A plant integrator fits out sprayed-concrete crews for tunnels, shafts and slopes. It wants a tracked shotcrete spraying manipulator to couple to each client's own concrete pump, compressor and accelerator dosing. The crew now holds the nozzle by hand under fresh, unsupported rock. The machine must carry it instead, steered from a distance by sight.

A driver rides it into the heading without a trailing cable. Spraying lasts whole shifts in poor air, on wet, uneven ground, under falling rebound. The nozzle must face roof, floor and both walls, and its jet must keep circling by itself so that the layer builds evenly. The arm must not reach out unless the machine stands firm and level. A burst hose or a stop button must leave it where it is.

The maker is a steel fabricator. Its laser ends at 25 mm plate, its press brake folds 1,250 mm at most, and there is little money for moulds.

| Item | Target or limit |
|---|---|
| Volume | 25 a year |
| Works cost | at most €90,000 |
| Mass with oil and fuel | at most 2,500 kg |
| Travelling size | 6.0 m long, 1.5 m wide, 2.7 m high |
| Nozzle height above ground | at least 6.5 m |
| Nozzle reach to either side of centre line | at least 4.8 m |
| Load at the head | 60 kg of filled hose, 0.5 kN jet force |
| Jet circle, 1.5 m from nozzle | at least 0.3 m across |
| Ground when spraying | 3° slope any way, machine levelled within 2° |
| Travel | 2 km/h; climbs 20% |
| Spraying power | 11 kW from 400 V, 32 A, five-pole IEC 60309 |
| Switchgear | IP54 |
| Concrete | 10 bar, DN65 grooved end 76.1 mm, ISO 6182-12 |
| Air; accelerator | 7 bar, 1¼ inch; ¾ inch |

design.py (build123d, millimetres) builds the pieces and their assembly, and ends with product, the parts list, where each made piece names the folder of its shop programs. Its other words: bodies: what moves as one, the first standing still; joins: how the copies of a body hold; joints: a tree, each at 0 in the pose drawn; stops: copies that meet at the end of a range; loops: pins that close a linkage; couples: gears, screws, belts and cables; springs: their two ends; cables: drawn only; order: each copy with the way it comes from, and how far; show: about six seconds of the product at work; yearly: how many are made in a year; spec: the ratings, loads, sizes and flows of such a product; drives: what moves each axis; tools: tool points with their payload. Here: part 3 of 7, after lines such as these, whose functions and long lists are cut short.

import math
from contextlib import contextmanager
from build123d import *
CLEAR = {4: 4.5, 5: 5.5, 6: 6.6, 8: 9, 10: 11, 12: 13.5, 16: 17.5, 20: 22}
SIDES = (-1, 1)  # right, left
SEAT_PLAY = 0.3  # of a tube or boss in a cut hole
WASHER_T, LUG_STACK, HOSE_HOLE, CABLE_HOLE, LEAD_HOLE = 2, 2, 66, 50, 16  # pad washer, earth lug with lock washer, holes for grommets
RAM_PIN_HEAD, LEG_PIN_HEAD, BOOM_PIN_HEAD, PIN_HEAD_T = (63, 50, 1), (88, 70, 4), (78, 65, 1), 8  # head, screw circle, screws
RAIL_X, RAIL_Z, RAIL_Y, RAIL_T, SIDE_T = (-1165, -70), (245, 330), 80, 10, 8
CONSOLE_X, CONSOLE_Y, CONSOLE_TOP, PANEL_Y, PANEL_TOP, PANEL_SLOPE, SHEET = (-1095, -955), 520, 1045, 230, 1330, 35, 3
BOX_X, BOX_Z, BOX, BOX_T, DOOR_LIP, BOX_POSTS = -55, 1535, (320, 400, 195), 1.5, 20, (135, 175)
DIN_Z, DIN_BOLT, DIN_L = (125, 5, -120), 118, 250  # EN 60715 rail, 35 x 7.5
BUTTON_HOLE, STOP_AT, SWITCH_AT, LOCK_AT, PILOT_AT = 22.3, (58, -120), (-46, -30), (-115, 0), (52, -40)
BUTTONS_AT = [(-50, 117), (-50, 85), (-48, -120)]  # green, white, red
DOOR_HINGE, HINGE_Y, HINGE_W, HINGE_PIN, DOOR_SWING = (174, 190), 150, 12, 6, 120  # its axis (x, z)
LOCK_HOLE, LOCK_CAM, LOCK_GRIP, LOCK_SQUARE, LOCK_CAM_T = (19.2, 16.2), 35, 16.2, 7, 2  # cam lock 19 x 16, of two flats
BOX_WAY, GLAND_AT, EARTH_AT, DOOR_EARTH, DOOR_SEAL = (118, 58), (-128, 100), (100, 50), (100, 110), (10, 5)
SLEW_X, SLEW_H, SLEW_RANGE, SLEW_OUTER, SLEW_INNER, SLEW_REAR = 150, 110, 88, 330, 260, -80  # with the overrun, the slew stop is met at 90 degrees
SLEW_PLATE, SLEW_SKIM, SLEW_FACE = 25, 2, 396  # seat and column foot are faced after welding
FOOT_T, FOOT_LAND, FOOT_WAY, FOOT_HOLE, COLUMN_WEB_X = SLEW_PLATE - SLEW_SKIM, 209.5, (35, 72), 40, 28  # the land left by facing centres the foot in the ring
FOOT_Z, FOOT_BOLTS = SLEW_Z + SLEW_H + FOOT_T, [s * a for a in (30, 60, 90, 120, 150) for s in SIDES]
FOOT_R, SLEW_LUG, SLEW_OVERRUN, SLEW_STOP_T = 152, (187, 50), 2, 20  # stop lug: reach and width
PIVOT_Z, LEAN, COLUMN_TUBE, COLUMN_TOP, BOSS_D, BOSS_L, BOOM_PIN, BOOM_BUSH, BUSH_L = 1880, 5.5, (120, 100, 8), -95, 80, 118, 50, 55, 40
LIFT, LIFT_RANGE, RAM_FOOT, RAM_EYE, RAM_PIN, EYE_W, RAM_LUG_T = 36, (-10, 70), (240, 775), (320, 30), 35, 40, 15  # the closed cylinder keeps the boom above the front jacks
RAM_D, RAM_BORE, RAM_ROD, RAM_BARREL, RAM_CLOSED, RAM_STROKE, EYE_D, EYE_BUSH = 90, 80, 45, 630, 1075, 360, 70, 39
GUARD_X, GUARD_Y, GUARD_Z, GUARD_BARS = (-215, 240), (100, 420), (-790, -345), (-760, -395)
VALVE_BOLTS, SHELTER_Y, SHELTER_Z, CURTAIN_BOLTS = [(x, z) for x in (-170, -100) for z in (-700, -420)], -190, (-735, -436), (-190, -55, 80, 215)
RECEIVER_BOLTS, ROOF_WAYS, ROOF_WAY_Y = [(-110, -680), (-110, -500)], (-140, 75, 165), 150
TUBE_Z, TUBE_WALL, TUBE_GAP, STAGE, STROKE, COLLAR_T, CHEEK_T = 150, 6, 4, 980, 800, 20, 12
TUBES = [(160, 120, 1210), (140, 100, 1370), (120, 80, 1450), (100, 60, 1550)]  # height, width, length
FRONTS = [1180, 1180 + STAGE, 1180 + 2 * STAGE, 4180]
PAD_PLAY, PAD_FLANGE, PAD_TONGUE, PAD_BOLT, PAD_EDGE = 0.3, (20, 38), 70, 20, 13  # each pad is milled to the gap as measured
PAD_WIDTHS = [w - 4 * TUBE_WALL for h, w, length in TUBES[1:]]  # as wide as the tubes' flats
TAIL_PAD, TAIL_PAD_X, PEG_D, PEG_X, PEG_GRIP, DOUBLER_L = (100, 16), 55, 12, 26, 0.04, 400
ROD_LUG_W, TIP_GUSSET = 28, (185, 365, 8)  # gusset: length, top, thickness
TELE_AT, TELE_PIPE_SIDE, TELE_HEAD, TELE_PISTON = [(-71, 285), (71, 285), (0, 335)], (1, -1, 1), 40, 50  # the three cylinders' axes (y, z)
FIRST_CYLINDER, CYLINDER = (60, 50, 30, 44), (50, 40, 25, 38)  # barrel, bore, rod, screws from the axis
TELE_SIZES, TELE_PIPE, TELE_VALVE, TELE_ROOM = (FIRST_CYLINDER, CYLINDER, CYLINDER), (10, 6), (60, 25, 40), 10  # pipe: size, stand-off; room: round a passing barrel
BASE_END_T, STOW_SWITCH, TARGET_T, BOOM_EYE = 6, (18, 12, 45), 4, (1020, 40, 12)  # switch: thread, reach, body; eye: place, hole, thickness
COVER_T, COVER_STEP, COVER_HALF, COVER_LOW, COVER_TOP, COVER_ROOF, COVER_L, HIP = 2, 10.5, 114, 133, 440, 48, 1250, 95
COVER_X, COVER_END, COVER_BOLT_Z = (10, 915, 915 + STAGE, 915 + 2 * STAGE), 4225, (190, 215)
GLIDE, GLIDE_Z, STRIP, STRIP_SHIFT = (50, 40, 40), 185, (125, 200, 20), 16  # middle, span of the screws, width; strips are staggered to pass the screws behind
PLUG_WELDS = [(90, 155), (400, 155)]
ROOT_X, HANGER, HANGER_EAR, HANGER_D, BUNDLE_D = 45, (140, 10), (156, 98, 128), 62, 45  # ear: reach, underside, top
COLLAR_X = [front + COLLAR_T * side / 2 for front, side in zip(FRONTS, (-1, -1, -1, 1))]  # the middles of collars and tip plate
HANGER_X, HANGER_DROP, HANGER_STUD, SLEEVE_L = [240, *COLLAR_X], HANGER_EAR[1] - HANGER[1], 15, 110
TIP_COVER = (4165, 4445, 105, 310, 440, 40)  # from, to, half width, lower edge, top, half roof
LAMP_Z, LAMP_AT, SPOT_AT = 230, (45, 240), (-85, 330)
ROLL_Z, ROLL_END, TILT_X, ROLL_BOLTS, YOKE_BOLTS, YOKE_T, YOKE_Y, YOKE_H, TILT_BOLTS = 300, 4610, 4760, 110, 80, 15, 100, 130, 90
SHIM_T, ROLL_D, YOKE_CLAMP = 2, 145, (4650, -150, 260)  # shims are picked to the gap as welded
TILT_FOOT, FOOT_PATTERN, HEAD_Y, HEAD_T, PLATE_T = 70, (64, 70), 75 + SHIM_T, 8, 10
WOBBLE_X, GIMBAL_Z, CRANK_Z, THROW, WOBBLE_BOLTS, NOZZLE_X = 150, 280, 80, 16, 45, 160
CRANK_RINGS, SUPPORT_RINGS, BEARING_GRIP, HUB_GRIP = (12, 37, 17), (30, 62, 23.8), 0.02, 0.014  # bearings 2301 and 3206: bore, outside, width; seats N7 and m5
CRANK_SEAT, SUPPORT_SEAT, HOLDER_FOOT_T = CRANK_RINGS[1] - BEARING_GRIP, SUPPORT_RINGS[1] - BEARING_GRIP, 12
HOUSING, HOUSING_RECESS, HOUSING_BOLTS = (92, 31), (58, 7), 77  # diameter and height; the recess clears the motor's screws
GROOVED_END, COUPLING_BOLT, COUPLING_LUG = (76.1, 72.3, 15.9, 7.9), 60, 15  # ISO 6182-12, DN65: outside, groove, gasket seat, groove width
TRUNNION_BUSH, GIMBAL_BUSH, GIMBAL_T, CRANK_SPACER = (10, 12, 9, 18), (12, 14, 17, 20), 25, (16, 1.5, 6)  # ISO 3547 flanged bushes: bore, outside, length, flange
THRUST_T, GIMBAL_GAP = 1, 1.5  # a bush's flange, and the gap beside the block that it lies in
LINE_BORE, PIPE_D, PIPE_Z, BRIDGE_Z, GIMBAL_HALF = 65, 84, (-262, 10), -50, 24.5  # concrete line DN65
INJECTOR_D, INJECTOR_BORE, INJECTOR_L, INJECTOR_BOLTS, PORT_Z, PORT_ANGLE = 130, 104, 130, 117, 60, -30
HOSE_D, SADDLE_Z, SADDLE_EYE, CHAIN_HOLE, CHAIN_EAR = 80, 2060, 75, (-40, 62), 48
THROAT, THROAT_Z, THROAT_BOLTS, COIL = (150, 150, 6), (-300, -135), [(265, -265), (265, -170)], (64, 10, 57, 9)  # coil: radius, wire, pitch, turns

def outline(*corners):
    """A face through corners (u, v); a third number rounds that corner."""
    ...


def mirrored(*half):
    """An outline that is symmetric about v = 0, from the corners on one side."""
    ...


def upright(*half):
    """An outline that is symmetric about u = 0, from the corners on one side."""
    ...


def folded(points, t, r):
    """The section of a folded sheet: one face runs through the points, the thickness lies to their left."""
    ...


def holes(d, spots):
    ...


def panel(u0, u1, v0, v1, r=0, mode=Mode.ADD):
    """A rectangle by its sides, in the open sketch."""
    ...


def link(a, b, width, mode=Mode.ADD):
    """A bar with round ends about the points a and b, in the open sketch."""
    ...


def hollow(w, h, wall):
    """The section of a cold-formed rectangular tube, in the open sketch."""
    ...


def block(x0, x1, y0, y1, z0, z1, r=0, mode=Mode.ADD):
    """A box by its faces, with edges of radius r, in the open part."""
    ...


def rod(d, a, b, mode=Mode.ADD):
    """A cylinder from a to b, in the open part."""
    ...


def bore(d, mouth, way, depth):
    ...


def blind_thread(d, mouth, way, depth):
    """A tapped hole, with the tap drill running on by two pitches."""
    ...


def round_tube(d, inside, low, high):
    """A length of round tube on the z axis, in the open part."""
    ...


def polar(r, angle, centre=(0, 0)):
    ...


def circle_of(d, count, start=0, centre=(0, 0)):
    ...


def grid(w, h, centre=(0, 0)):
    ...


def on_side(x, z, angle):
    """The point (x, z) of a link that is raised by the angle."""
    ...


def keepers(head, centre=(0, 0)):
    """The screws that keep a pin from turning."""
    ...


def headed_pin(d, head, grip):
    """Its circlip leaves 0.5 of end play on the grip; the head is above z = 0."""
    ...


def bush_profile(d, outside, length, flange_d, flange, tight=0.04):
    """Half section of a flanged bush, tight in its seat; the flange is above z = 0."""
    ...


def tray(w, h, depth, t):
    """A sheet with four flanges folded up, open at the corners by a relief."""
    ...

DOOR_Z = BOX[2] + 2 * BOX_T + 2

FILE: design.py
def make_switch_box_door():
    """Its face is z = 0, and it is turned over about y to go on."""
    with BuildPart() as door:
        add(tray(*(side + DOOR_SEAL[0] + 3 * BOX_T for side in BOX[:2]), DOOR_LIP, BOX_T))
        with BuildSketch():
            with Locations(*[(-x, y) for x, y in (STOP_AT, SWITCH_AT, PILOT_AT, *BUTTONS_AT)]):
                Circle(BUTTON_HOLE / 2)
            with Locations((-LOCK_AT[0], LOCK_AT[1])):
                add(two_flats(*LOCK_HOLE))
        extrude(amount=BOX_T, mode=Mode.SUBTRACT)
    return door.part


def two_flats(d, across):
    with BuildSketch() as face:
        Circle(d / 2)
        Rectangle(across, d, mode=Mode.INTERSECT)
    return face.sketch


def make_hinge_leaf():
    """About the door's axis, on the box's side; its horn stops the open door."""
    side, face = BOX[0] / 2 - DOOR_HINGE[0], polar(DOOR_Z - DOOR_HINGE[1], 90 - DOOR_SWING)
    horn = polar(15, 180 - DOOR_SWING, face)
    with BuildPart() as leaf:
        with BuildSketch(Plane.XZ):
            Circle(HINGE_PIN)
            add(outline((side, -30), (12, -30, 8), polar(7, 90 - DOOR_SWING, horn), horn, face, (-4, 0), (-4, -15, 2), (side, -15)))
            holes(HINGE_PIN, [(0, 0)])
        extrude(amount=HINGE_W / 2, both=True)
    return leaf.part


def make_hinge_knuckle():
    """About the door's axis, on the door's lip."""
    lip = (BOX[0] + DOOR_SEAL[0] + 3 * BOX_T) / 2 - DOOR_HINGE[0]
    with BuildPart() as knuckle:
        with BuildSketch(Plane.XZ):
            Circle(HINGE_PIN)
            panel(lip, 0, -HINGE_PIN, HINGE_PIN)
            holes(HINGE_PIN + 0.2, [(0, 0)])
        extrude(amount=HINGE_W / 2, both=True)
    return knuckle.part


def make_hinge_pin():
    with BuildPart() as pin:
        Cylinder(HINGE_PIN / 2, 2 * HINGE_W, align=(Align.CENTER, Align.CENTER, Align.MIN))
        chamfer(pin.edges().filter_by(GeomType.CIRCLE), 0.5)
    return pin.part


def make_door_lock():
    """Its collar stands on the door's face, z = 0."""
    with BuildPart() as barrel:
        extrude(two_flats(19, 16), amount=-LOCK_GRIP + 0.2)
        Cone(11.5, 9.5, 3, align=(Align.CENTER, Align.CENTER, Align.MIN))
        bore(12.1, (0, 0, 3), (0, 0, -1), LOCK_GRIP + 3)
    return barrel.part


def make_door_lock_plug():
    with BuildPart() as plug:
        rod(12, (0, 0, -LOCK_GRIP), (0, 0, 3))
        block(-0.8, 0.8, -4, 4, -4, 3, mode=Mode.SUBTRACT)  # key way
        with BuildSketch(Plane.XY.offset(-LOCK_GRIP)):
            Rectangle(LOCK_SQUARE, LOCK_SQUARE)
        extrude(amount=0.2 - LOCK_CAM_T)
        bore(5, (0, 0, -LOCK_GRIP - LOCK_CAM_T), (0, 0, 1), 13)
    return plug.part


def make_door_lock_cam():
    """Its ramped edge draws the door in."""
    with BuildPart() as cam:
        with BuildSketch(Plane.XY.offset(-LOCK_GRIP - LOCK_CAM_T)):
            link((0, 0), (8 - LOCK_CAM, 0), 16)
        extrude(amount=0.3)
        extrude(cam.faces().sort_by(Axis.Z)[-1], amount=LOCK_CAM_T - 0.3, taper=60)
        with BuildSketch(Plane.XY.offset(-LOCK_GRIP)):
            Rectangle(LOCK_SQUARE + 0.1, LOCK_SQUARE + 0.1)
        extrude(amount=-LOCK_CAM_T, mode=Mode.SUBTRACT)
    return cam.part


def make_door_lock_nut():
    with BuildPart() as nut:
        with BuildSketch():
            RegularPolygon(11, 6, major_radius=False)
            holes(19, [(0, 0)])
        extrude(amount=-3)
    return nut.part


def make_door_keeper():
    """The lock's cam draws the door on its seal behind it"""
    with BuildPart() as keeper:
        with BuildSketch():
            add(mirrored((0, 25), (18, 15, 4)))
        extrude(amount=SHEET)
    return keeper.part


def make_door_seal():
    """The box's rim meets its middle, and squeezes it by 30 per cent."""
    (wide, t), w, h = DOOR_SEAL, BOX[0] - BOX_T, BOX[1] - BOX_T
    with BuildPart() as seal:
        with BuildSketch():
            RectangleRounded(w + wide, h + wide, 2)
            Rectangle(w - wide, h - wide, mode=Mode.SUBTRACT)
        extrude(amount=-t)
    return seal.part


STUD_FLANGE = 1


def make_door_stud():
    """ISO 13918 PT, M6 x 10."""
    with BuildPart() as stud:
        rod(7.5, (0, 0, 0), (0, 0, STUD_FLANGE))
        rod(6, (0, 0, 0), (0, 0, 10))
        chamfer(stud.edges().group_by(Axis.Z)[-1], 0.6)
    return stud.part


def make_din_rail():
    with BuildPart() as rail:
        with BuildSketch(Plane.YZ):
            add(upright((13.5, 0), (13.5, 6.5), (17.5, 6.5), (17.5, 7.5), (12.5, 7.5), (12.5, 1)))
        extrude(amount=DIN_L / 2, both=True)
        for s in SIDES:
            bore(CLEAR[5], (s * DIN_BOLT, 0, 0), (0, 0, 1), 1)
    return rail.part

def make_rail_device(w, h, depth, poles):
    """A housing that clips on the rail, with a row of terminals above and below."""
    with BuildPart() as device:
        block(-w / 2, w / 2, -h / 2, h / 2, 3, depth * 0.7)
        block(-w / 2, w / 2, -h / 4, h / 4, 3, depth)
        block(-w, w, -16.8, 16.8, 0, 7.5, mode=Mode.SUBTRACT)  # its two hooks
        block(-w, w, -17.5, 17.5, 6.5, 7.5, mode=Mode.SUBTRACT)
        for k in range(poles):
            for s in SIDES:
                bore(5, (w * ((k + 0.5) / poles - 0.5), s * h * 0.38, depth * 0.7), (0, 0, -1), 5)
    return device.part


def make_panel_device(head, high, square=False):
    """A 22 mm button, lamp or switch: its head above z = 0, its threaded body and contacts behind the panel."""
    with BuildPart() as device:
        if square:
            block(-head / 2, head / 2, -head / 2, head / 2, 0, 8)
        else:
            rod(29.5, (0, 0, 0), (0, 0, high * 0.5))
            rod(head, (0, 0, high * 0.5), (0, 0, high))
            fillet(device.edges().group_by(Axis.Z)[-1], high / 5)
        rod(22, (0, 0, -45), (0, 0, 0))
    return device.part


def make_cable_gland():
    with BuildPart() as gland:
        with BuildSketch():
            RegularPolygon(13.5, 6, major_radius=False)
        extrude(amount=8)
        rod(25, (0, 0, 8), (0, 0, 30))
        rod(22, (0, 0, -15), (0, 0, 0))
        bore(10, (0, 0, 30), (0, 0, -1), 45)
    return gland.part


def make_panel_ring():
    with BuildPart() as ring:
        with BuildSketch():
            RegularPolygon(13.5, 8, major_radius=False)
            holes(22, [(0, 0)])
        extrude(amount=6)
    return ring.part


def make_switch_handle():
    with BuildPart() as handle:
        rod(44, (0, 0, 8), (0, 0, 16))
        block(-7, 7, -38, 26, 14, 40, 4)
    return handle.part


def make_stop_legend():
    with BuildPart() as disc:
        with BuildSketch():
            Circle(35)
            holes(BUTTON_HOLE, [(0, 0)])
        extrude(amount=1)
    return disc.part


def make_mains_inlet():
    """IEC 60309, 32 A, angled; its flange is z = 0 and its mouth looks along -y."""
    with BuildPart() as inlet:
        block(-40, 40, -45, 45, 0, 14, 4)
        block(-36, 36, -40, 42, 8, 125, 16)
        rod(74, (0, -30, 85), (0, -75, 85))
        rod(100, (0, -15, 122), (0, -15, 140))  # the plug's spring lid
        for s in SIDES:
            bore(5, (0, s * 32, 0), (0, 0, 1), 12)
    return inlet.part


def make_mains_coupler_ring():
    with BuildPart() as ring:
        rod(84, (0, -75, 85), (0, -125, 85))
    return ring.part


def make_mains_coupler():
    with BuildPart() as coupler:
        add(Solid.make_cone(37, 20, 110, Plane((0, -125, 85), z_dir=(0, -1, 0))))
    return coupler.part


# ---------------------------------------------------------------- slewing drive and column

RING_HOLES = [polar(SLEW_INNER / 2, angle) for angle in FOOT_BOLTS]
FOOT_PLUGS = [(-10, -70), (-30, 68)]
WORM = (-215, 55)  # x and z of the worm's axis


def make_slew_housing():
    x, z = WORM
    with BuildPart() as housing:
        rod(380, (0, 0, 0), (0, 0, SLEW_H - 20))
        rod(100, (x, -190, z), (x, 100, z))
        block(x - 50, x + 50, 85, 100, z - 50, z + 50)
        bore(300.2, (0, 0, 30), (0, 0, 1), SLEW_H)
        bore(320.2, (0, 0, 30), (0, 0, 1), 40)  # ball race and worm wheel
        bore(200, (0, 0, 0), (0, 0, 1), SLEW_H)
        for u, v in circle_of(SLEW_OUTER, 12, 15):
            bore(16, (u, v, 0), (0, 0, 1), 27)
    return housing.part


def make_slew_ring():
    with BuildPart() as ring:
        rod(300, (0, 0, 30.1), (0, 0, SLEW_H))
        rod(320, (0, 0, 30.1), (0, 0, 69.9))
        bore(210, (0, 0, 0), (0, 0, 1), SLEW_H)
        for u, v in circle_of(SLEW_INNER, 12):
            bore(16, (u, v, SLEW_H), (0, 0, -1), 30)
    return ring.part


def make_slew_motor():
    x, z = WORM
    with BuildPart() as motor:
        block(x - 45, x + 45, 100, 175, z - 45, z + 45, 8)
        rod(88, (x, 170, z), (x, 250, z))
        block(x - 80, x - 40, 108, 168, z - 30, z + 30, 3)  # counterbalance valve
    return motor.part


def make_column_foot(faced=True):
    with BuildPart() as foot:
        with BuildSketch():
            Circle(FOOT_R)
            panel(-SLEW_LUG[0], 0, -SLEW_LUG[1] / 2, SLEW_LUG[1] / 2, 6)  # meets the slew stop
            holes(CLEAR[16], RING_HOLES)
            holes(24, [(-35, 0)])  # drain
            holes(CLEAR[6], FOOT_PLUGS)  # they hold it while it is faced, and drain the deck round the column
            holes(FOOT_HOLE, [FOOT_WAY])  # hoses and cables go down through the slewing ring
        extrude(amount=-FOOT_T)
        with BuildSketch(Plane.XY.offset(-FOOT_T)):
            add(foot.faces().sort_by(Axis.Z)[-1])
            if faced:
                Circle(FOOT_LAND / 2, mode=Mode.INTERSECT)
        extrude(amount=-SLEW_SKIM)
    return foot.part


def make_column():
    """Along z, with the boom's pivot at the origin."""
    with BuildPart() as column:
        with BuildSketch(Plane.XY.offset(COLUMN_TOP)):
            hollow(*COLUMN_TUBE)
        extrude(amount=-PIVOT_Z)
        lean = math.radians(LEAN)
        split(bisect_by=Plane((0, 0, (FOOT_Z - PIVOT_Z) / math.cos(lean)), z_dir=(math.sin(lean), 0, math.cos(lean))))
    return column.part


def make_column_cap():
    with BuildPart() as cap:
        with BuildSketch():
            RectangleRounded(*COLUMN_TUBE[:2], 2 * COLUMN_TUBE[2])
        extrude(amount=8)
    return cap.part


def make_column_ear():
    with BuildPart() as ear:
        with BuildSketch(Plane.XZ):
            Circle(60)
            add(upright((60, 0), (40, -110, 60), (36, -230, 15)))
            holes(BOSS_D + SEAT_PLAY, [(0, 0)])
        extrude(amount=SIDE_T / 2, both=True)
    return ear.part


def make_column_web():
    """Two close the ears to a box between cap and boss, which carries the slewing torque"""
    with BuildPart() as web:
        with BuildSketch(Plane.YZ):
            panel(-COLUMN_TUBE[1] / 2, COLUMN_TUBE[1] / 2, COLUMN_TOP + 8, -round(math.sqrt((BOSS_D / 2) ** 2 - COLUMN_WEB_X ** 2), 1))
        extrude(amount=SIDE_T / 2, both=True)
    return web.part


def make_pivot_boss():
    with BuildPart() as boss:
        Cylinder(BOSS_D / 2, BOSS_L)
        Cylinder(BOOM_BUSH / 2, BOSS_L, mode=Mode.SUBTRACT)
        chamfer(boss.edges().filter_by(GeomType.CIRCLE), 0.8)
    return boss.part


def make_wrapped_bush(d, outside, length):
    wall = (outside - d) / 2
    with BuildPart() as bush:
        Cylinder(outside / 2, length, align=(Align.CENTER, Align.CENTER, Align.MIN))
        chamfer(bush.edges().filter_by(GeomType.CIRCLE), 0.4 * wall, 0.4 * wall * math.tan(math.radians(20)), reference=bush.faces().filter_by(GeomType.CYLINDER)[0])
        Cylinder(d / 2, 3 * length, mode=Mode.SUBTRACT)
        chamfer(bush.edges().filter_by(GeomType.CIRCLE).filter_by(lambda e: abs(e.radius - d / 2) < 0.01), 0.2 * wall)
        with Locations((0, -outside / 2, 0)):
            Box(0.1 + 0.008 * outside, outside, 3 * length, mode=Mode.SUBTRACT)  # the joint
    return bush.part


def make_ram_lug():
    with BuildPart() as lug:
        with BuildSketch(Plane.XZ):
            Circle(42)
            panel(-42, 42, FOOT_Z - RAM_FOOT[1], 0)
            holes(RAM_PIN + 0.2, [(0, 0)])
            holes(6, keepers(RAM_PIN_HEAD))
        extrude(amount=RAM_LUG_T / 2, both=True)
    return lug.part


BOOM_GRIP, FOOT_GRIP = TUBES[0][1] + 2 * CHEEK_T, EYE_W + 2 + 2 * RAM_LUG_T


def make_boom_pin():
    return headed_pin(BOOM_PIN, BOOM_PIN_HEAD, BOOM_GRIP)


def make_ram_foot_pin():
    return headed_pin(RAM_PIN, RAM_PIN_HEAD, FOOT_GRIP)


def make_ram_eye_pin():
    return headed_pin(RAM_PIN, RAM_PIN_HEAD, BOOM_GRIP)


EYE_AT = (on_side(*RAM_EYE, LIFT)[0], PIVOT_Z + on_side(*RAM_EYE, LIFT)[1])
RAM_L, RAM_BASE, RAM_PISTON = math.dist(RAM_FOOT, EYE_AT), 90, 60


def ram_eye(z, way):
    rod(EYE_D, (0, -EYE_W / 2, z), (0, EYE_W / 2, z))
    block(-26, 26, -EYE_W / 2, EYE_W / 2, *sorted((z, z + way * 62)))
    bore(EYE_BUSH, (0, -EYE_W, z), (0, 1, 0), 2 * EYE_W)
    bore(6, (EYE_D / 2, 0, z), (-1, 0, 0), 8)
    bore(4, (EYE_D / 2, 0, z), (-1, 0, 0), EYE_D / 2)  # grease way


def make_ram_eye_bush():
    with BuildPart() as bush:
        add(make_wrapped_bush(RAM_PIN, EYE_BUSH, EYE_W))
        bore(4, (EYE_BUSH, 0, EYE_W / 2), (-1, 0, 0), EYE_BUSH)
    return bush.part


def make_lift_barrel():
    with BuildPart() as barrel:
        rod(RAM_D, (0, 0, 60), (0, 0, RAM_BARREL))
        chamfer(barrel.edges().filter_by(GeomType.CIRCLE), 2)
        ram_eye(0, 1)
        block(-42, 6, 25, 85, 110, 210, 3)  # counterbalance valve
        bore(RAM_BORE, (0, 0, RAM_BASE), (0, 0, 1), RAM_STROKE + RAM_PISTON)
        bore(RAM_ROD + 0.1, (0, 0, RAM_BASE), (0, 0, 1), RAM_BARREL)
    return barrel.part


def make_lift_rod():
    """Its eye is at the origin."""
    tail = RAM_BASE - RAM_CLOSED
    with BuildPart() as ram:
        rod(RAM_ROD, (0, 0, tail), (0, 0, -55))
        rod(RAM_BORE - 0.1, (0, 0, tail), (0, 0, tail + RAM_PISTON))
        ram_eye(0, -1)
    return ram.part


GUARD_HOLES = [(s * 25, z) for z in GUARD_BARS for s in SIDES]


def make_guard_bar():
    depth = GUARD_Y[0] - COLUMN_TUBE[1] / 2
    with BuildPart() as bar:
        block(-42, 42, 0, depth, -15, 15)
        for x, z in GUARD_HOLES[:2]:
            blind_thread(8, (x, depth, 0), (0, -1, 0), 18)
    return bar.part


def make_valve_guard():
    (rear, front), (back, edge) = GUARD_X, GUARD_Y
    with BuildPart() as guard:
        with BuildSketch(Plane.XY.offset(GUARD_Z[0])):
            add(folded([(rear, edge), (rear, back), (front, back), (front, edge)], SHEET, 4))
        extrude(amount=GUARD_Z[1] - GUARD_Z[0])
        for x, z in GUARD_HOLES + VALVE_BOLTS:
            bore(CLEAR[8], (x, back, z), (0, 1, 0), SHEET)
    return guard.part


def make_guard_roof():
    top, lip = GUARD_Z[1] + SHEET, GUARD_Y[1] + 8
    with BuildPart() as roof:
        with BuildSketch(Plane.YZ.offset(GUARD_X[0])):
            add(folded([(lip, top - 40), (lip, top), (GUARD_Y[0], top)], SHEET, 3))
        extrude(amount=GUARD_X[1] - GUARD_X[0])
        for x in CURTAIN_BOLTS:
            bore(CLEAR[5], (x, lip, top - 26), (0, -1, 0), SHEET)
        for x in ROOF_WAYS:
            bore(HOSE_HOLE, (x, ROOF_WAY_Y, top), (0, 0, -1), SHEET)  # hose bundles
    return roof.part


CURTAIN_Z = GUARD_Z[1] + SHEET - 26


def make_curtain():
    with BuildPart() as curtain:
        with BuildSketch(Plane.XZ):
            panel(*GUARD_X, GUARD_Z[0], CURTAIN_Z + 16, 12)
            holes(CLEAR[5], [(x, CURTAIN_Z) for x in CURTAIN_BOLTS])
        extrude(amount=-2)
    return curtain.part


def make_boom_valve():
    """Six proportional sections, each with two solenoids behind and a hand lever in front. Its back is y = 0."""
    with BuildPart() as valve:
        block(-185, -85, 0, 85, -730, -395, 4)
        for k in range(6):
            z = -675 + 46 * k
            block(-205, -60, 20, 100, z - 20, z + 20, 5)
            rod(10, (-70, 85, z), (10, 250, z))
            rod(22, (10, 250, z), (32, 295, z))
            for x in (-160, -115):
                rod(22, (x, 95, z), (x, 125, z))
        for x, z in VALVE_BOLTS:
            bore(8, (x, 0, z), (0, 1, 0), 16)
    return valve.part


SHELTER_X = (GUARD_X[0] + 5, GUARD_X[0] + 75)


def make_receiver_shelter():
    rear, front = SHELTER_X
    with BuildPart() as shelter:
        with BuildSketch(Plane.XY.offset(SHELTER_Z[0])):
            add(folded([(rear, GUARD_Y[0]), (rear, SHELTER_Y), (front, SHELTER_Y)], SHEET, 4))
        extrude(amount=SHELTER_Z[1] - SHELTER_Z[0])
        for y, z in RECEIVER_BOLTS:
            bore(CLEAR[6], (rear, y, z), (1, 0, 0), SHEET)
    return shelter.part


def make_shelter_roof():
    with BuildPart() as roof:
        with BuildSketch():
            panel(*SHELTER_X, SHELTER_Y, GUARD_Y[0])
        extrude(amount=SHEET)
    return roof.part


def make_radio_receiver():
    with BuildPart() as receiver:
        block(0, 55, -165, -55, -710, -470, 8)
        for y, z in RECEIVER_BOLTS:
            bore(6, (0, y, z), (1, 0, 0), 12)
    return receiver.part


# ---------------------------------------------------------------- boom

def tube_faces(k):
    """The middle of each outer face of tube k, with the way out and the width of its mouth pad: (y, z, dy, dz, flat)."""
    h, w, _ = TUBES[k]
    return [(0, TUBE_Z + s * h / 2, 0, s, w - 4 * TUBE_WALL) for s in SIDES] + [(s * w / 2, TUBE_Z, s, 0, PAD_WIDTHS[-1]) for s in SIDES]


def tail_pad_spots(k):
    """Above and below, two pads bear beside the corners, where the wall is stiff; one guides on each side."""
    return [(y + q * (flat - TAIL_PAD[1]) / 2, z, dy, dz) for y, z, dy, dz, flat in tube_faces(k) for q in (SIDES if dz else (0,))]


def boom_tube(k):
    """Its front end is x = 0."""
    h, w, length = TUBES[k]
    with BuildPart() as tube:
        with BuildSketch(Plane.YZ):
            with Locations((0, TUBE_Z)):
                hollow(w, h, TUBE_WALL)
        extrude(amount=-length)
        for y, z, dy, dz in tail_pad_spots(k) if k else []:
            for s in SIDES:
                bore(PEG_D, (TAIL_PAD_X + s * PEG_X - length, y, z), (0, -dy, -dz), TUBE_WALL + 1)
    return tube.part


def make_base_tube():
    return boom_tube(0)


def make_first_extension():
    return boom_tube(1)


def make_second_extension():
    return boom_tube(2)


def make_third_extension():
    return boom_tube(3)


def make_base_doubler():
    """It backs the base tube's top wall where the first extension's tail pads press."""
    half = TUBES[0][1] / 2 - 2 * TUBE_WALL
    with BuildPart() as strip:
        with BuildSketch():
            add(mirrored((0, half), (30 - DOUBLER_L, half, 30), (-DOUBLER_L, half - 25, 15)))
        extrude(amount=TUBE_WALL)
    return strip.part


def make_base_end():
    """It closes the base tube, and holds the switch that sees the stowed boom."""
    h, w, _ = TUBES[0]
    with BuildPart() as end:
        with BuildSketch(Plane.YZ):
            RectangleRounded(w - 4, h - 4, 10)
            holes(STOW_SWITCH[0], [(0, 0)])
            holes(14, [(0, 2 * TUBE_WALL - h / 2 + 2)])  # drain
        extrude(amount=-BASE_END_T)
    return end.part


def make_stow_target():
    """On the third extension's tail: it comes into the switch's range when all three tubes are home"""
    h, w, _ = TUBES[3]
    with BuildPart() as target:
        with BuildSketch(Plane.YZ):
            RectangleRounded(w - 4, h - 4, 10)
        extrude(amount=-TARGET_T)
    return target.part


def make_boom_eye():
    """Under the base tube, for the transport lashing."""
    _, hole, t = BOOM_EYE
    with BuildPart() as eye:
        with BuildSketch(Plane.XZ):
            add(upright((45, 0), (32, -75, 28)))
            holes(hole, [(0, -hole)])
        extrude(amount=t / 2, both=True)
    return eye.part


def make_boom_cheek():
    with BuildPart() as cheek:
        with BuildSketch(Plane.XZ):
            add(outline((-20, 178, 8), (-68, -10, 60), (0, -85, 55), (150, -15, 200), (370, -42, 50), (520, 95, 20), (520, 178, 8)))
            holes(CLEAR[6], PLUG_WELDS)
            holes(BOOM_PIN + 0.2, [(0, 0)])
            holes(RAM_PIN + 0.2, [RAM_EYE])
            holes(6, keepers(BOOM_PIN_HEAD) + keepers(RAM_PIN_HEAD, RAM_EYE))
        extrude(amount=CHEEK_T / 2, both=True)
    return cheek.part


def make_eye_boss():
    with BuildPart() as boss:
        with BuildSketch():
            Circle(30)
            holes(RAM_PIN + 0.2, [(0, 0)])
        extrude(amount=(TUBES[0][1] - EYE_W) / 2 - 1)
        chamfer(boss.edges().filter_by(GeomType.CIRCLE), 0.8)
    return boss.part


def inside(k):
    """Half the inner width of cover k."""
    return COVER_HALF + k * COVER_STEP - COVER_T


def cover_threads(k, x):
    for s in SIDES:
        for z in COVER_BOLT_Z:
            blind_thread(6, (x, s * inside(k), z), (0, -s, 0), 12)


def pad_holes(wide):
    """Across a mouth pad, from its middle."""
    return [s * (wide / 2 - PAD_EDGE) for s in SIDES] if wide > PAD_WIDTHS[-1] else [0]


def pad_bolts(k):
    """The screws of the mouth pads, in the collar of tube k."""
    return [(y + dy * PAD_BOLT + u, z + dz * PAD_BOLT) for y, z, dy, dz, flat in tube_faces(k + 1) for u in pad_holes(flat)]


def hanger_ear(root):
    panel(root, HANGER_EAR[0], *HANGER_EAR[1:])


def hanger_thread(x):
    blind_thread(10, (x, HANGER[0], HANGER_EAR[1]), (0, 0, 1), HANGER_STUD + 1)


def make_hanger_lug():
    """On the left cheek."""
    with BuildPart() as lug:
        with BuildSketch(Plane.YZ):
            hanger_ear(TUBES[0][1] / 2 + CHEEK_T)
        extrude(amount=COLLAR_T / 2, both=True)
        hanger_thread(0)
    return lug.part


def pipe_axis(k):
    """Where the pipe of cylinder k runs beside its barrel."""
    y, z = TELE_AT[k]
    return y + TELE_PIPE_SIDE[k] * (TELE_SIZES[k][0] / 2 + TELE_PIPE[1]), z


def cylinder_bolts(k):
    y, z = TELE_AT[k]
    return [(y, z + s * TELE_SIZES[k][3]) for s in SIDES]


def barrel_way(k):
    """An open notch, in the open sketch, that the overhanging barrel k and its pipe pass as the boom comes in."""
    (y, z), half, pipe = TELE_AT[k], TELE_SIZES[k][0] / 2 + TELE_ROOM, TELE_PIPE[0] / 2 + TELE_ROOM
    if y:
        panel(pipe_axis(k)[0] - pipe, COVER_TOP, z - half, COVER_TOP, 12, Mode.SUBTRACT)
    else:
        link((y, z), (y, COVER_TOP), 2 * half, Mode.SUBTRACT)
        panel(y, pipe_axis(k)[0] + pipe, z - pipe, COVER_TOP, 12, Mode.SUBTRACT)


def boom_collar(k):
    """It sits on the mouth of tube k: it carries a cylinder, a cover, the pads and a hose hanger."""
    h, w, _ = TUBES[k]
    y = inside(k)
    with BuildPart() as collar:
        with BuildSketch(Plane.YZ):
            add(upright((w / 2 + 20, TUBE_Z - h / 2 - 30, 15), (y, 160, 10), (y, 335, 10), (88, 368, 10) if k < 2 else (35, 395, 10)))
            hanger_ear(w / 2)
            if k == 2:
                link(CHAIN_HOLE, (0, TUBE_Z), CHAIN_EAR)
            with Locations((0, TUBE_Z)):
                RectangleRounded(w + SEAT_PLAY, h + SEAT_PLAY, 2 * TUBE_WALL, mode=Mode.SUBTRACT)
            holes(8, pad_bolts(k))
            holes(TELE_SIZES[k][0] + 0.5, [TELE_AT[k]])
            link(TELE_AT[k], pipe_axis(k), TELE_PIPE[0] + 8, Mode.SUBTRACT)
            holes(10, cylinder_bolts(k))
            for later in range(k + 1, 3):
                barrel_way(later)
            if k:
                holes(CLEAR[12], [TELE_AT[k - 1]])
            if k == 2:
                holes(16, [CHAIN_HOLE])  # the chain's shackle
        extrude(amount=-COLLAR_T)
        cover_threads(k, -COLLAR_T / 2)
        hanger_thread(-COLLAR_T / 2)
    return collar.part


def make_base_collar():
    return boom_collar(0)


def make_first_collar():
    return boom_collar(1)


def make_second_collar():
    return boom_collar(2)


def make_root_saddle():
    h, w, _ = TUBES[0]
    with BuildPart() as saddle:
        with BuildSketch(Plane.YZ):
            add(upright((inside(0), 179, 3), (inside(0), 265, 10)))
            with Locations((0, TUBE_Z)):
                RectangleRounded(w + SEAT_PLAY, h + SEAT_PLAY, 2 * TUBE_WALL, mode=Mode.SUBTRACT)
        extrude(amount=COLLAR_T / 2, both=True)
        cover_threads(0, 0)
    return saddle.part


def make_rod_lug():
    with BuildPart() as lug:
        with BuildSketch(Plane.YZ):
            add(upright((ROD_LUG_W / 2, TUBE_Z + TUBES[3][0] / 2), (ROD_LUG_W / 2, TIP_GUSSET[1] - 4)))
            holes(CLEAR[12], [TELE_AT[2]])
        extrude(amount=-COLLAR_T)
    return lug.part


def make_tip_gusset():
    """Two carry the rod lug and the head's moment into the tube; x = 0 is the tip plate."""
    (length, top, t), low = TIP_GUSSET, TUBE_Z + TUBES[3][0] / 2
    with BuildPart() as gusset:
        with BuildSketch(Plane.XZ):
            add(outline((0, low), (0, top), (100 - length, top, 20), (-length, low + 15, 10), (-length, low)))
        extrude(amount=t / 2, both=True)
    return gusset.part


ROLL_HOLES = circle_of(ROLL_BOLTS, 4, 45, (0, ROLL_Z))
TIP_BOLTS_Y = (-18, 18)


def make_tip_plate():
    top = TIP_COVER[4] - COVER_T
    with BuildPart() as plate:
        with BuildSketch(Plane.YZ):
            add(upright((50, 80, 15), (inside(3), 160, 10), (inside(3), 255, 10), (80, 280, 10), (80, 380, 10), (32, top, 4)))
            hanger_ear(TUBES[3][1] / 2)
            holes(CLEAR[12], ROLL_HOLES)
            holes(40, [TELE_AT[2], (0, TUBE_Z)])
        extrude(amount=COLLAR_T)
        cover_threads(3, COLLAR_T / 2)
        hanger_thread(COLLAR_T / 2)
        for y in TIP_BOLTS_Y:
            blind_thread(6, (COLLAR_T / 2, y, top), (0, 0, -1), 12)
    return plate.part


def mouth_pad(wide):
    """Its tongue lies between two tubes, behind x = 0; z = 0 is the inner tube's face."""
    t, top = PAD_FLANGE
    with BuildPart() as pad:
        with BuildSketch(Plane.XZ):
            add(outline((t, PAD_PLAY), (t, top), (0, top), (0, TUBE_GAP), (-PAD_TONGUE, TUBE_GAP), (-PAD_TONGUE, PAD_PLAY)))
        extrude(amount=wide / 2, both=True)
        for y in pad_holes(wide):
            bore(CLEAR[8], (0, y, PAD_BOLT), (1, 0, 0), t)
    return pad.part


def make_wide_mouth_pad():
    return mouth_pad(PAD_WIDTHS[0])


def make_middle_mouth_pad():
    return mouth_pad(PAD_WIDTHS[1])


def make_narrow_mouth_pad():
    return mouth_pad(PAD_WIDTHS[2])


def make_tail_pad():
    """Its pegs stick in the inner tube's wall; the outer tube keeps them there."""
    with BuildPart() as pad:
        with BuildSketch():
            Rectangle(*TAIL_PAD)
        extrude(amount=TUBE_GAP - PAD_PLAY)
        with BuildSketch():
            with GridLocations(2 * PEG_X, 0, 2, 1):
                Circle(PEG_D / 2 + PEG_GRIP)
        extrude(amount=0.5 - TUBE_WALL)
    return pad.part


def cylinder_barrel(d, piston, ram, bolt):
    """Its head flange stands on x = 0, and the barrel runs back. Both ports are in the holding valve, whose pipe feeds the far end."""
    tail, (pipe, off), (long, wide, high) = -STROKE - TELE_PISTON - 25, TELE_PIPE, TELE_VALVE
    with BuildPart() as barrel:
        rod(d, (tail, 0, 0), (0, 0, 0))
        chamfer(barrel.edges().filter_by(GeomType.CIRCLE).sort_by(Axis.X)[0], 5)
        with BuildSketch(Plane.YZ):
            RectangleRounded(d + 2, 2 * bolt + 26, 12)
            holes(CLEAR[10], [(0, s * bolt) for s in SIDES])
        extrude(amount=TELE_HEAD)
        block(0, long, -d / 2 - wide, -d / 2, -high / 2, high / 2)
        rod(pipe, (tail + 14, -d / 2 - off, 0), (0, -d / 2 - off, 0))
        rod(pipe + 4, (tail + 14, 0, 0), (tail + 14, -d / 2 - off - pipe / 2 - 0.2, 0))  # port boss
        bore(piston, (-10, 0, 0), (-1, 0, 0), STROKE + TELE_PISTON)
        bore(ram + 0.1, (-10, 0, 0), (1, 0, 0), TELE_HEAD + 10)
    return barrel.part


def make_first_cylinder_barrel():
    return cylinder_barrel(*FIRST_CYLINDER)


def make_telescope_barrel():
    return cylinder_barrel(*CYLINDER)


def cylinder_rod(piston, d):
    end = STAGE - COLLAR_T
    with BuildPart() as ram:
        rod(piston - 0.1, (-10 - TELE_PISTON, 0, 0), (-10, 0, 0))
        rod(d, (-10, 0, 0), (end, 0, 0))
        bore(12, (end, 0, 0), (-1, 0, 0), 25)
    return ram.part


def make_first_cylinder_rod():
    return cylinder_rod(*FIRST_CYLINDER[1:3])


def make_telescope_rod():
    return cylinder_rod(*CYLINDER[1:3])


def roof_line(half, low, top, roof):
    crease = top - (half - roof)
    return [(half, low), (half, crease), (roof, top), (-roof, top), (-half, crease), (-half, low)]


def cover_line(k):
    grow = k * COVER_STEP
    return roof_line(COVER_HALF + grow, COVER_LOW, COVER_TOP + grow, COVER_ROOF + 5 * k)


def glide_places(k):
    """Each glide inside cover k: its name, its frame on the sheet (z outward), and half the span of its screws."""
    (half, crease), (roof, top) = cover_line(k)[1:3]
    lean, shift = math.sqrt(0.5), STRIP_SHIFT * (-1) ** k
    y, z = (half + roof) / 2 + lean * (shift - COVER_T), (crease + top) / 2 - lean * (shift + COVER_T)
    sides = [("Cover glide", Plane((GLIDE[0], s * inside(k), GLIDE_Z), (1, 0, 0), (0, s, 0)), GLIDE[1] / 2) for s in SIDES]
    return sides + [("Cover strip", Plane((STRIP[0], s * y, z), (1, 0, 0), (0, s, 1)), STRIP[1] / 2) for s in SIDES]


def boom_cover(k, length, fixed, glides=True):
    """Five-sided and open below; its rear edge is x = 0. fixed: where it is screwed to a collar."""
    with BuildPart() as cover:
        with BuildSketch(Plane.YZ):
            add(folded(cover_line(k), COVER_T, 3))
        extrude(amount=length)
        for x in fixed:
            for z in COVER_BOLT_Z:
                bore(CLEAR[6], (x, -200, z), (0, 1, 0), 400)
        for _, seat, half in glide_places(k) if glides else []:
            for s in SIDES:
                bore(CLEAR[6], tuple(seat.from_local_coords((s * half, 0, -1))), seat.z_dir, COVER_T + 2)
    return cover.part


def make_root_cover():
    (half, crease), (roof, top) = cover_line(0)[1:3]
    slant = math.hypot(half - roof, top - crease)
    with BuildPart() as cover:
        add(boom_cover(0, FRONTS[0] + 25 - COVER_X[0], [ROOT_X - COVER_X[0], COLLAR_X[0] - COVER_X[0]], False))
        block(0, HIP, -roof - 4, roof + 4, crease, top, mode=Mode.SUBTRACT)
        for s in SIDES:  # the hip at the rear, cut square to each sloping facet
            with BuildSketch(Plane((0, s * half, crease), x_dir=(1, 0, 0), z_dir=(0, 1, s))):
                add(outline((0, -5), (HIP, 8 - slant), (HIP, -slant), (0, -slant)))
            extrude(amount=5, both=True, mode=Mode.SUBTRACT)
    return cover.part


def make_root_cover_end():
    """It closes the root cover's rear and its hip, and clears the base tube."""
    (half, crease), (roof, top) = cover_line(0)[1:3]
    y = inside(0)
    hip = Plane((0, 0, crease), x_dir=(0, 1, 0), z_dir=(top - 6 - crease, 0, -HIP))
    with BuildPart() as end:
        with BuildSketch(Plane.XZ):
            add(folded([(HIP, top - 6), (0, crease), (0, COVER_LOW)], COVER_T, 3))
        extrude(amount=y, both=True)
        block(-1, 5, -78, 78, COVER_LOW, 250, mode=Mode.SUBTRACT)
        for s in SIDES:
            block(-1, 20, *sorted((s * (y - 5), s * y)), crease - 8, top, mode=Mode.SUBTRACT)  # bend relief
        with BuildSketch(hip):
            for s in SIDES:
                add(outline((s * (y - 5), 6), (s * (roof - 8), 125), (s * y, 125), (s * y, 6)))
        extrude(amount=6, both=True, mode=Mode.SUBTRACT)
    return end.part


def make_first_cover():
    return boom_cover(1, COVER_L, [COLLAR_X[1] - COVER_X[1]])


def make_second_cover():
    return boom_cover(2, COVER_L, [COLLAR_X[2] - COVER_X[2]])


def make_front_cover():
    return boom_cover(3, COVER_L, [])


def make_front_cover_band():
    """The front cover is longer than the brake: its last 100 are welded on and ground flush"""
    return boom_cover(3, COVER_END - COVER_X[3] - COVER_L, [COLLAR_X[3] - COVER_X[3] - COVER_L], False)


def make_tip_cover():
    start, end, *section = TIP_COVER
    with BuildPart() as cover:
        with BuildSketch(Plane.YZ):
            add(folded(roof_line(*section), COVER_T, 3))
        extrude(amount=end - start)
        for y in TIP_BOLTS_Y:
            bore(CLEAR[6], (COLLAR_X[3] - start, y, section[2]), (0, 0, -1), COVER_T)
    return cover.part


GLIDE_T, INSERT = 8, (7, 6)  # insert: outside, length


def glide(span, wide):
    with BuildPart() as pad:
        with BuildSketch():
            RectangleRounded(span + 20, wide, 6)
            holes(INSERT[0], [(s * span / 2, 0) for s in SIDES])
        extrude(amount=-GLIDE_T)
    return pad.part


def make_cover_glide():
    return glide(*GLIDE[1:])


def make_cover_strip():
    return glide(*STRIP[1:])


def make_glide_insert():
    with BuildPart() as insert:
        with BuildSketch():
            Circle(INSERT[0] / 2)
            holes(6, [(0, 0)])
        extrude(amount=-INSERT[1])
    return insert.part


def make_lamp_arm():
    with BuildPart() as arm:
        with BuildSketch():
            add(outline((15, 0), (108, 0), (75, 160, 40), (-100, 255, 15), (-115, 190, 15), (0, 85, 40)))
            holes(CLEAR[8], [(x, y - COVER_HALF) for x, y in (LAMP_AT, SPOT_AT)])
        extrude(amount=3, both=True)
    return arm.part


def make_floodlight():
    """On its stirrup, whose foot is z = 0; it shines along +x."""
    with BuildPart() as lamp:
        with BuildSketch(Plane.YZ):
            add(upright((20, 0), (20, 20), (94, 50, 10), (94, 190, 3)))
            add(upright((20, 30), (88, 58), (88, 200)), mode=Mode.SUBTRACT)
        extrude(amount=18, both=True)
        block(-25, 85, -88, 88, 80, 240, 8)
        block(-85, -15, -60, 60, 100, 215, 12)  # ballast
        block(80, 86, -76, 76, 92, 228, mode=Mode.SUBTRACT)  # glass
        bore(8, (0, 0, 0), (0, 0, 1), 18)
    return lamp.part


def make_hose_sleeve():
    with BuildPart() as sleeve:
        with BuildSketch(Plane.YZ):
            Circle(HANGER_D / 2 + 0.5)  # tight in its hanger
            holes(BUNDLE_D + 5, [(0, 0)])
        extrude(amount=SLEEVE_L / 2, both=True)
    return sleeve.part


def make_hanger_ring():
    """It swivels on its stem, so that the bundle winds into one coil between each two hangers as the boom comes in."""
    r = HANGER_D / 2
    with BuildPart() as ring:
        with BuildSketch(Plane.YZ):
            Circle(r + 4)
            holes(HANGER_D, [(0, 0)])
        extrude(amount=15, both=True)
        rod(24, (0, 0, r + 1), (0, 0, r + 26))
        bore(16.2, (0, 0, r + 6.9), (0, 0, 1), 5.2)
        bore(10.2, (0, 0, r + 12), (0, 0, 1), 14)
    return ring.part


def make_hanger_stem():
    r = HANGER_D / 2
    with BuildPart() as stem:
        rod(16, (0, 0, r + 7), (0, 0, r + 12))
        rod(10, (0, 0, r + 12), (0, 0, HANGER_DROP + HANGER_STUD))
        with BuildSketch(Plane.XY.offset(HANGER_DROP)):
            RegularPolygon(8, 6, major_radius=False)
        extrude(amount=-8)
    return stem.part


# ---------------------------------------------------------------- head

ROLL_L = ROLL_END - FRONTS[3] - COLLAR_T
YOKE_HOLES = circle_of(YOKE_BOLTS, 6)
TILT_HOLES = {-1: circle_of(TILT_BOLTS, 12), 1: circle_of(TILT_BOLTS, 4, 45)}


def make_roll_actuator():
    """Along x from its base."""
    with BuildPart() as actuator:
        rod(ROLL_D, (0, 0, 0), (260, 0, 0))
        rod(120, (260, 0, 0), (ROLL_L - 20.2, 0, 0))
        block(50, 190, -45, 45, -135, -50, 5)  # holding valve
        bore(70.1, (40, 0, 0), (1, 0, 0), ROLL_L)
        bore(105.1, (40, 0, 0), (1, 0, 0), 160)
        for y, z in ROLL_HOLES:
            bore(12, (0, y, z - ROLL_Z), (1, 0, 0), 24)
    return actuator.part


def make_roll_shaft():
    with BuildPart() as shaft:
        rod(105, (40.1, 0, 0), (199.9, 0, 0))
        rod(70, (100, 0, 0), (ROLL_L, 0, 0))
        rod(110, (ROLL_L - 20, 0, 0), (ROLL_L, 0, 0))
        for y, z in YOKE_HOLES:
            bore(10, (ROLL_L, y, z), (-1, 0, 0), 18)
    return shaft.part


def make_yoke_base():
    with BuildPart() as base:
        with BuildSketch(Plane.YZ):
            panel(-YOKE_Y, YOKE_Y + SHIM_T, 5 - YOKE_H / 2, YOKE_H / 2 - 5)
            holes(CLEAR[10], YOKE_HOLES)
        extrude(amount=YOKE_T)
    return base.part


def yoke_arm(side):
    with BuildPart() as arm:
        with BuildSketch(Plane.XZ):
            Circle(YOKE_H / 2)
            panel(ROLL_END - TILT_X, 0, -YOKE_H / 2, YOKE_H / 2)
            holes(CLEAR[8], TILT_HOLES[side])
            if side < 0:
                holes(8, [(YOKE_CLAMP[0] - TILT_X, YOKE_CLAMP[2] - ROLL_Z)])
        extrude(amount=PLATE_T / 2, both=True)
    return arm.part


def make_yoke_drive_arm():
    return yoke_arm(-1)


def make_yoke_idler_arm():
    return yoke_arm(1)


def make_tilt_shim():
    """The head goes into the yoke with room; the shim then fills it, so that the actuator's bearings take no end load."""
    with BuildPart() as shim:
        with BuildSketch(Plane.XZ):
            Circle(55)
            holes(CLEAR[8], TILT_HOLES[1])
        extrude(amount=-SHIM_T)
    return shim.part


def make_yoke_clamp():
    """Its ring lies round x; its stud points to +y."""
    reach = -YOKE_CLAMP[1] - YOKE_Y - PLATE_T
    with BuildPart() as clamp:
        rod(8, (0, 0, 0), (0, reach + PLATE_T - 1, 0))
        rod(14, (0, 0, 0), (0, reach, 0))
        rod(46, (-10, 0, 0), (10, 0, 0))
        bore(37, (-10, 0, 0), (1, 0, 0), 20)
    return clamp.part

def make_tilt_actuator():
    """About y; its foot faces +x."""
    with BuildPart() as actuator:
        rod(135, (0, 15.2 - YOKE_Y, 0), (0, YOKE_Y - 15.2, 0))
        block(30, TILT_FOOT, -55, 55, -50, 50)
        block(0, 55, -40, 40, 45, 110, 4)  # holding valve
        bore(70.1, (0, -YOKE_Y, 0), (0, 1, 0), 2 * YOKE_Y)
        for y, z in grid(*FOOT_PATTERN):
            bore(10, (TILT_FOOT, y, z), (-1, 0, 0), 18)
    return actuator.part


def make_tilt_shaft():
    with BuildPart() as shaft:
        rod(70, (0, -YOKE_Y, 0), (0, YOKE_Y, 0))
        for s in SIDES:
            rod(110, (0, s * (YOKE_Y - 15), 0), (0, s * YOKE_Y, 0))
        chamfer([e for e in shaft.edges().filter_by(GeomType.CIRCLE) if abs(e.arc_center.Y) > YOKE_Y - 1], 1)
        for s in SIDES:
            for x, z in TILT_HOLES[s]:
                bore(8, (x, s * YOKE_Y, z), (0, -s, 0), 14)
    return shaft.part


HEAD_BACK = TILT_FOOT + PLATE_T


def make_head_back():
    with BuildPart() as back:
        with BuildSketch(Plane.YZ):
            panel(-HEAD_Y, HEAD_Y, -200, 180)
            holes(CLEAR[10], grid(*FOOT_PATTERN))
            for z in (-130, 120):
                with Locations((0, z)):
                    RectangleRounded(100, 70, 25, mode=Mode.SUBTRACT)
        extrude(amount=PLATE_T)
    return back.part


def make_head_side():
    with BuildPart() as side:
        with BuildSketch(Plane.XZ):
            add(outline((TILT_FOOT, -210, 15), (150, -300, 15), (290, -300, 8), (290, -120, 20), (275, -90, 20), (275, 240, 60), (215, 312, 25), (122, 312, 25),
                        (122, 190, 20), (TILT_FOOT, 190, 10)))
            link((200, 70), (200, 205), 100, Mode.SUBTRACT)
            add(outline((110, -60, 20), (110, -190, 20), (165, -255, 20), (225, -255, 15), (225, -60, 20)), mode=Mode.SUBTRACT)
            holes(TRUNNION_BUSH[1], [(WOBBLE_X, GIMBAL_Z)])
            holes(CLEAR[6], THROAT_BOLTS)
        extrude(amount=HEAD_T / 2, both=True)
    return side.part


MOTOR_HOLES, HOUSING_HOLES = circle_of(WOBBLE_BOLTS, 3), circle_of(HOUSING_BOLTS, 4, 45)


def make_wobble_plate():
    with BuildPart() as plate:
        with BuildSketch():
            panel(HEAD_BACK - WOBBLE_X, 50, -HEAD_Y, HEAD_Y)
            holes(32, [(0, 0)])
            holes(CLEAR[6], MOTOR_HOLES)
            holes(6, HOUSING_HOLES)
        extrude(amount=-PLATE_T)
    return plate.part


def make_wobble_motor():
    """Its face is z = 0, the shaft points up."""
    with BuildPart() as motor:
        rod(62, (0, 0, -130), (0, 0, 0))
        rod(31.5, (0, 0, 0), (0, 0, 5))
        bore(16.1, (0, 0, 5), (0, 0, -1), 85)
        bore(24.1, (0, 0, -50), (0, 0, -1), 30)
        for x, y in MOTOR_HOLES:
            bore(6, (x, y, 0), (0, 0, -1), 12)
    return motor.part


ECCENTRIC_Z, KEY = (HOUSING_RECESS[1], 67), (5, 10.3)  # DIN 6885 keyway: width, and top from the axis
DISC_D, DISC_Z, SHAFT_TOP, SET_SCREW_Z, CRANK_PIN_L = 64, 33, 45, 39, 30
CRANK = Plane((0, THROW, CRANK_Z), (1, 0, 0), (0, -THROW, GIMBAL_Z - CRANK_Z))  # the crank pin points at the gimbal
PIN_FACE, PIN_FLOOR, PIN_THREAD = CRANK_RINGS[2] / 2 + CRANK_SPACER[2], CRANK_PIN_L - CRANK_RINGS[2] / 2 + 1, 17  # down the pin from its bearing's middle; the thread from the floor


def make_wobble_shaft():
    with BuildPart() as shaft:
        rod(16, (0, 0, -60), (0, 0, PLATE_T + SHAFT_TOP))
        rod(24, (0, 0, -79.9), (0, 0, -50.1))
        block(0, KEY[1] - 0.3, -KEY[0] / 2, KEY[0] / 2, PLATE_T + 15, PLATE_T + SHAFT_TOP - 2)  # key
    return shaft.part


def make_crank_housing():
    """Its bearing carries the eccentric, and keeps the nozzle's moment off the motor's shaft."""
    (d, high), (recess, low), r = HOUSING, HOUSING_RECESS, SUPPORT_SEAT / 2
    with BuildPart() as housing:
        with BuildSketch(Plane.XZ):
            Polygon((recess / 2, 0), (d / 2, 0), (d / 2, high - 1), (d / 2 - 1, high), (r + 0.5, high), (r, high - 0.5), (r, low), (recess / 2, low), align=None)
        revolve(axis=Axis.Z)
        for x, y in HOUSING_HOLES:
            bore(CLEAR[6], (x, y, 0), (0, 0, 1), high)
    return housing.part


def make_support_inner():
    d, outside, wide = SUPPORT_RINGS
    with BuildPart() as ring:
        round_tube((d + outside) / 2 - 4, d, 0, wide)
        round_tube((d + outside) / 2 + 4, d, 3, wide - 3)  # balls and cage
    return ring.part


def make_support_outer():
    d, outside, wide = SUPPORT_RINGS
    with BuildPart() as ring:
        round_tube(outside, (d + outside) / 2 - 3.9, 0, wide)
        bore((d + outside) / 2 + 4.1, (0, 0, 2.95), (0, 0, 1), wide - 5.9)
    return ring.part


def make_eccentric():
    (low, high), hub, r = ECCENTRIC_Z, (SUPPORT_RINGS[0] + HUB_GRIP) / 2, DISC_D / 2
    shoulder, down = low + SUPPORT_RINGS[2], -CRANK.z_dir
    with BuildPart() as disc:
        with BuildSketch(Plane.XZ):
            Polygon((8.5, low), (hub - 0.5, low), (hub, low + 0.5), (hub, shoulder), (19, shoulder), (19, DISC_Z), (r - 0.5, DISC_Z), (r, DISC_Z + 0.5), (r, high - 0.5), (r - 0.5, high),
                    (8.5, high), (8, high - 0.5), (8, low + 0.5), align=None)
        revolve(axis=Axis.Z)
        block(0, KEY[1], -KEY[0] / 2, KEY[0] / 2, low, high, mode=Mode.SUBTRACT)
        bore(20, tuple(CRANK.origin), down, PIN_FACE)  # spot face
        bore(CRANK_RINGS[0], tuple(CRANK.origin), down, PIN_FLOOR)
        blind_thread(10, tuple(CRANK.origin + down * PIN_FLOOR), down, PIN_THREAD)
        bore(6, (r, 0, SET_SCREW_Z), (-1, 0, 0), r - 6)  # the set screw bears on the key
    return disc.part


def make_crank_ball():
    d, _, wide = CRANK_RINGS
    with BuildPart() as ball:
        Sphere(13)
        Cylinder(13, wide, mode=Mode.INTERSECT)
        Cylinder(d / 2, wide, mode=Mode.SUBTRACT)
    return ball.part


def make_crank_race():
    with BuildPart() as race:
        Cylinder(CRANK_RINGS[1] / 2, CRANK_RINGS[2])
        Sphere(13.03, mode=Mode.SUBTRACT)
    return race.part


def make_crank_spacer():
    """The crank pin clamps the bearing's inner ring on it."""
    d, wall, length = CRANK_SPACER
    with BuildPart() as spacer:
        with BuildSketch():
            Circle(d / 2)
            holes(d - 2 * wall, [(0, 0)])
        extrude(amount=length)
    return spacer.part


def make_flanged_bush(d, outside, length, flange_d):
    """Its flange stands on z = 0, and takes the gimbal's thrust."""
    with BuildPart() as bush:
        with BuildSketch(Plane.XZ):
            Polygon(*bush_profile(d, outside, length - THRUST_T, flange_d, THRUST_T), align=None)
        revolve(axis=Axis.Z)
    return bush.part


def make_gimbal_block():
    with BuildPart() as gimbal:
        with BuildSketch():
            add(mirrored((-GIMBAL_HALF, 30), (-14, HEAD_Y - GIMBAL_GAP, 3), (14, HEAD_Y - GIMBAL_GAP, 3), (GIMBAL_HALF, 30)))
        extrude(amount=GIMBAL_T / 2, both=True)
        bore(GIMBAL_BUSH[1], (-GIMBAL_HALF, 0, 0), (1, 0, 0), 2 * GIMBAL_HALF)
        for s in SIDES:
            blind_thread(8, (0, s * (HEAD_Y - GIMBAL_GAP), 0), (0, -s, 0), 16)
    return gimbal.part


def holder_lug(t, hole):
    with BuildPart() as lug:
        with BuildSketch(Plane.YZ):
            Circle(24)
            panel(-24, 24, BRIDGE_Z + PLATE_T, 0)
            holes(hole, [(0, 0)])
        extrude(amount=t)
    return lug.part


def make_inner_holder_lug():
    return holder_lug(HEAD_T, 12)


def make_outer_holder_lug():
    return holder_lug(15, 10)


def holder_plate(tail, half):
    """A ring round the concrete pipe with an arm toward the wobble axis, in the open sketch."""
    with Locations((NOZZLE_X, 0)):
        Circle(PIPE_D / 2 + 11)
    panel(-tail, NOZZLE_X, -half, half, 12)
    holes(PIPE_D + SEAT_PLAY, [(NOZZLE_X, 0)])


def make_holder_bridge():
    with BuildPart() as bridge:
        with BuildSketch():
            holder_plate(46, 34)
        extrude(amount=PLATE_T)
    return bridge.part


def make_holder_foot():
    with BuildPart() as foot:
        with BuildSketch():
            holder_plate(30, 30)
            holes(CRANK_SEAT, [(0, 0)])
        extrude(amount=HOLDER_FOOT_T / 2, both=True)
    return foot.part


def grooved_end(z, way):
    """Half section of a DN65 grooved end, from its face at z along the way."""
    d, root, seat, wide = GROOVED_END
    return [(u / 2, z + way * v) for u, v in ((LINE_BORE, 0), (d - 1, 0), (d, 0.5), (d, seat), (root, seat), (root, seat + wide), (d, seat + wide), (d, 35))]


def make_concrete_pipe():
    r, (low, high) = PIPE_D / 2, PIPE_Z
    with BuildPart() as pipe:
        with BuildSketch(Plane.XZ):
            Polygon(*grooved_end(low, 1), (r, low + 42), (r, high), (LINE_BORE / 2, high), align=None)
        revolve(axis=Axis.Z)
    return pipe.part


INJECTOR_HOLES = circle_of(INJECTOR_BOLTS, 4, 45)


def make_pipe_flange():
    with BuildPart() as flange:
        with BuildSketch():
            Circle(INJECTOR_D / 2 + 3)
            holes(PIPE_D + SEAT_PLAY, [(0, 0)])
            holes(CLEAR[6], INJECTOR_HOLES)
        extrude(amount=-PLATE_T)
    return flange.part
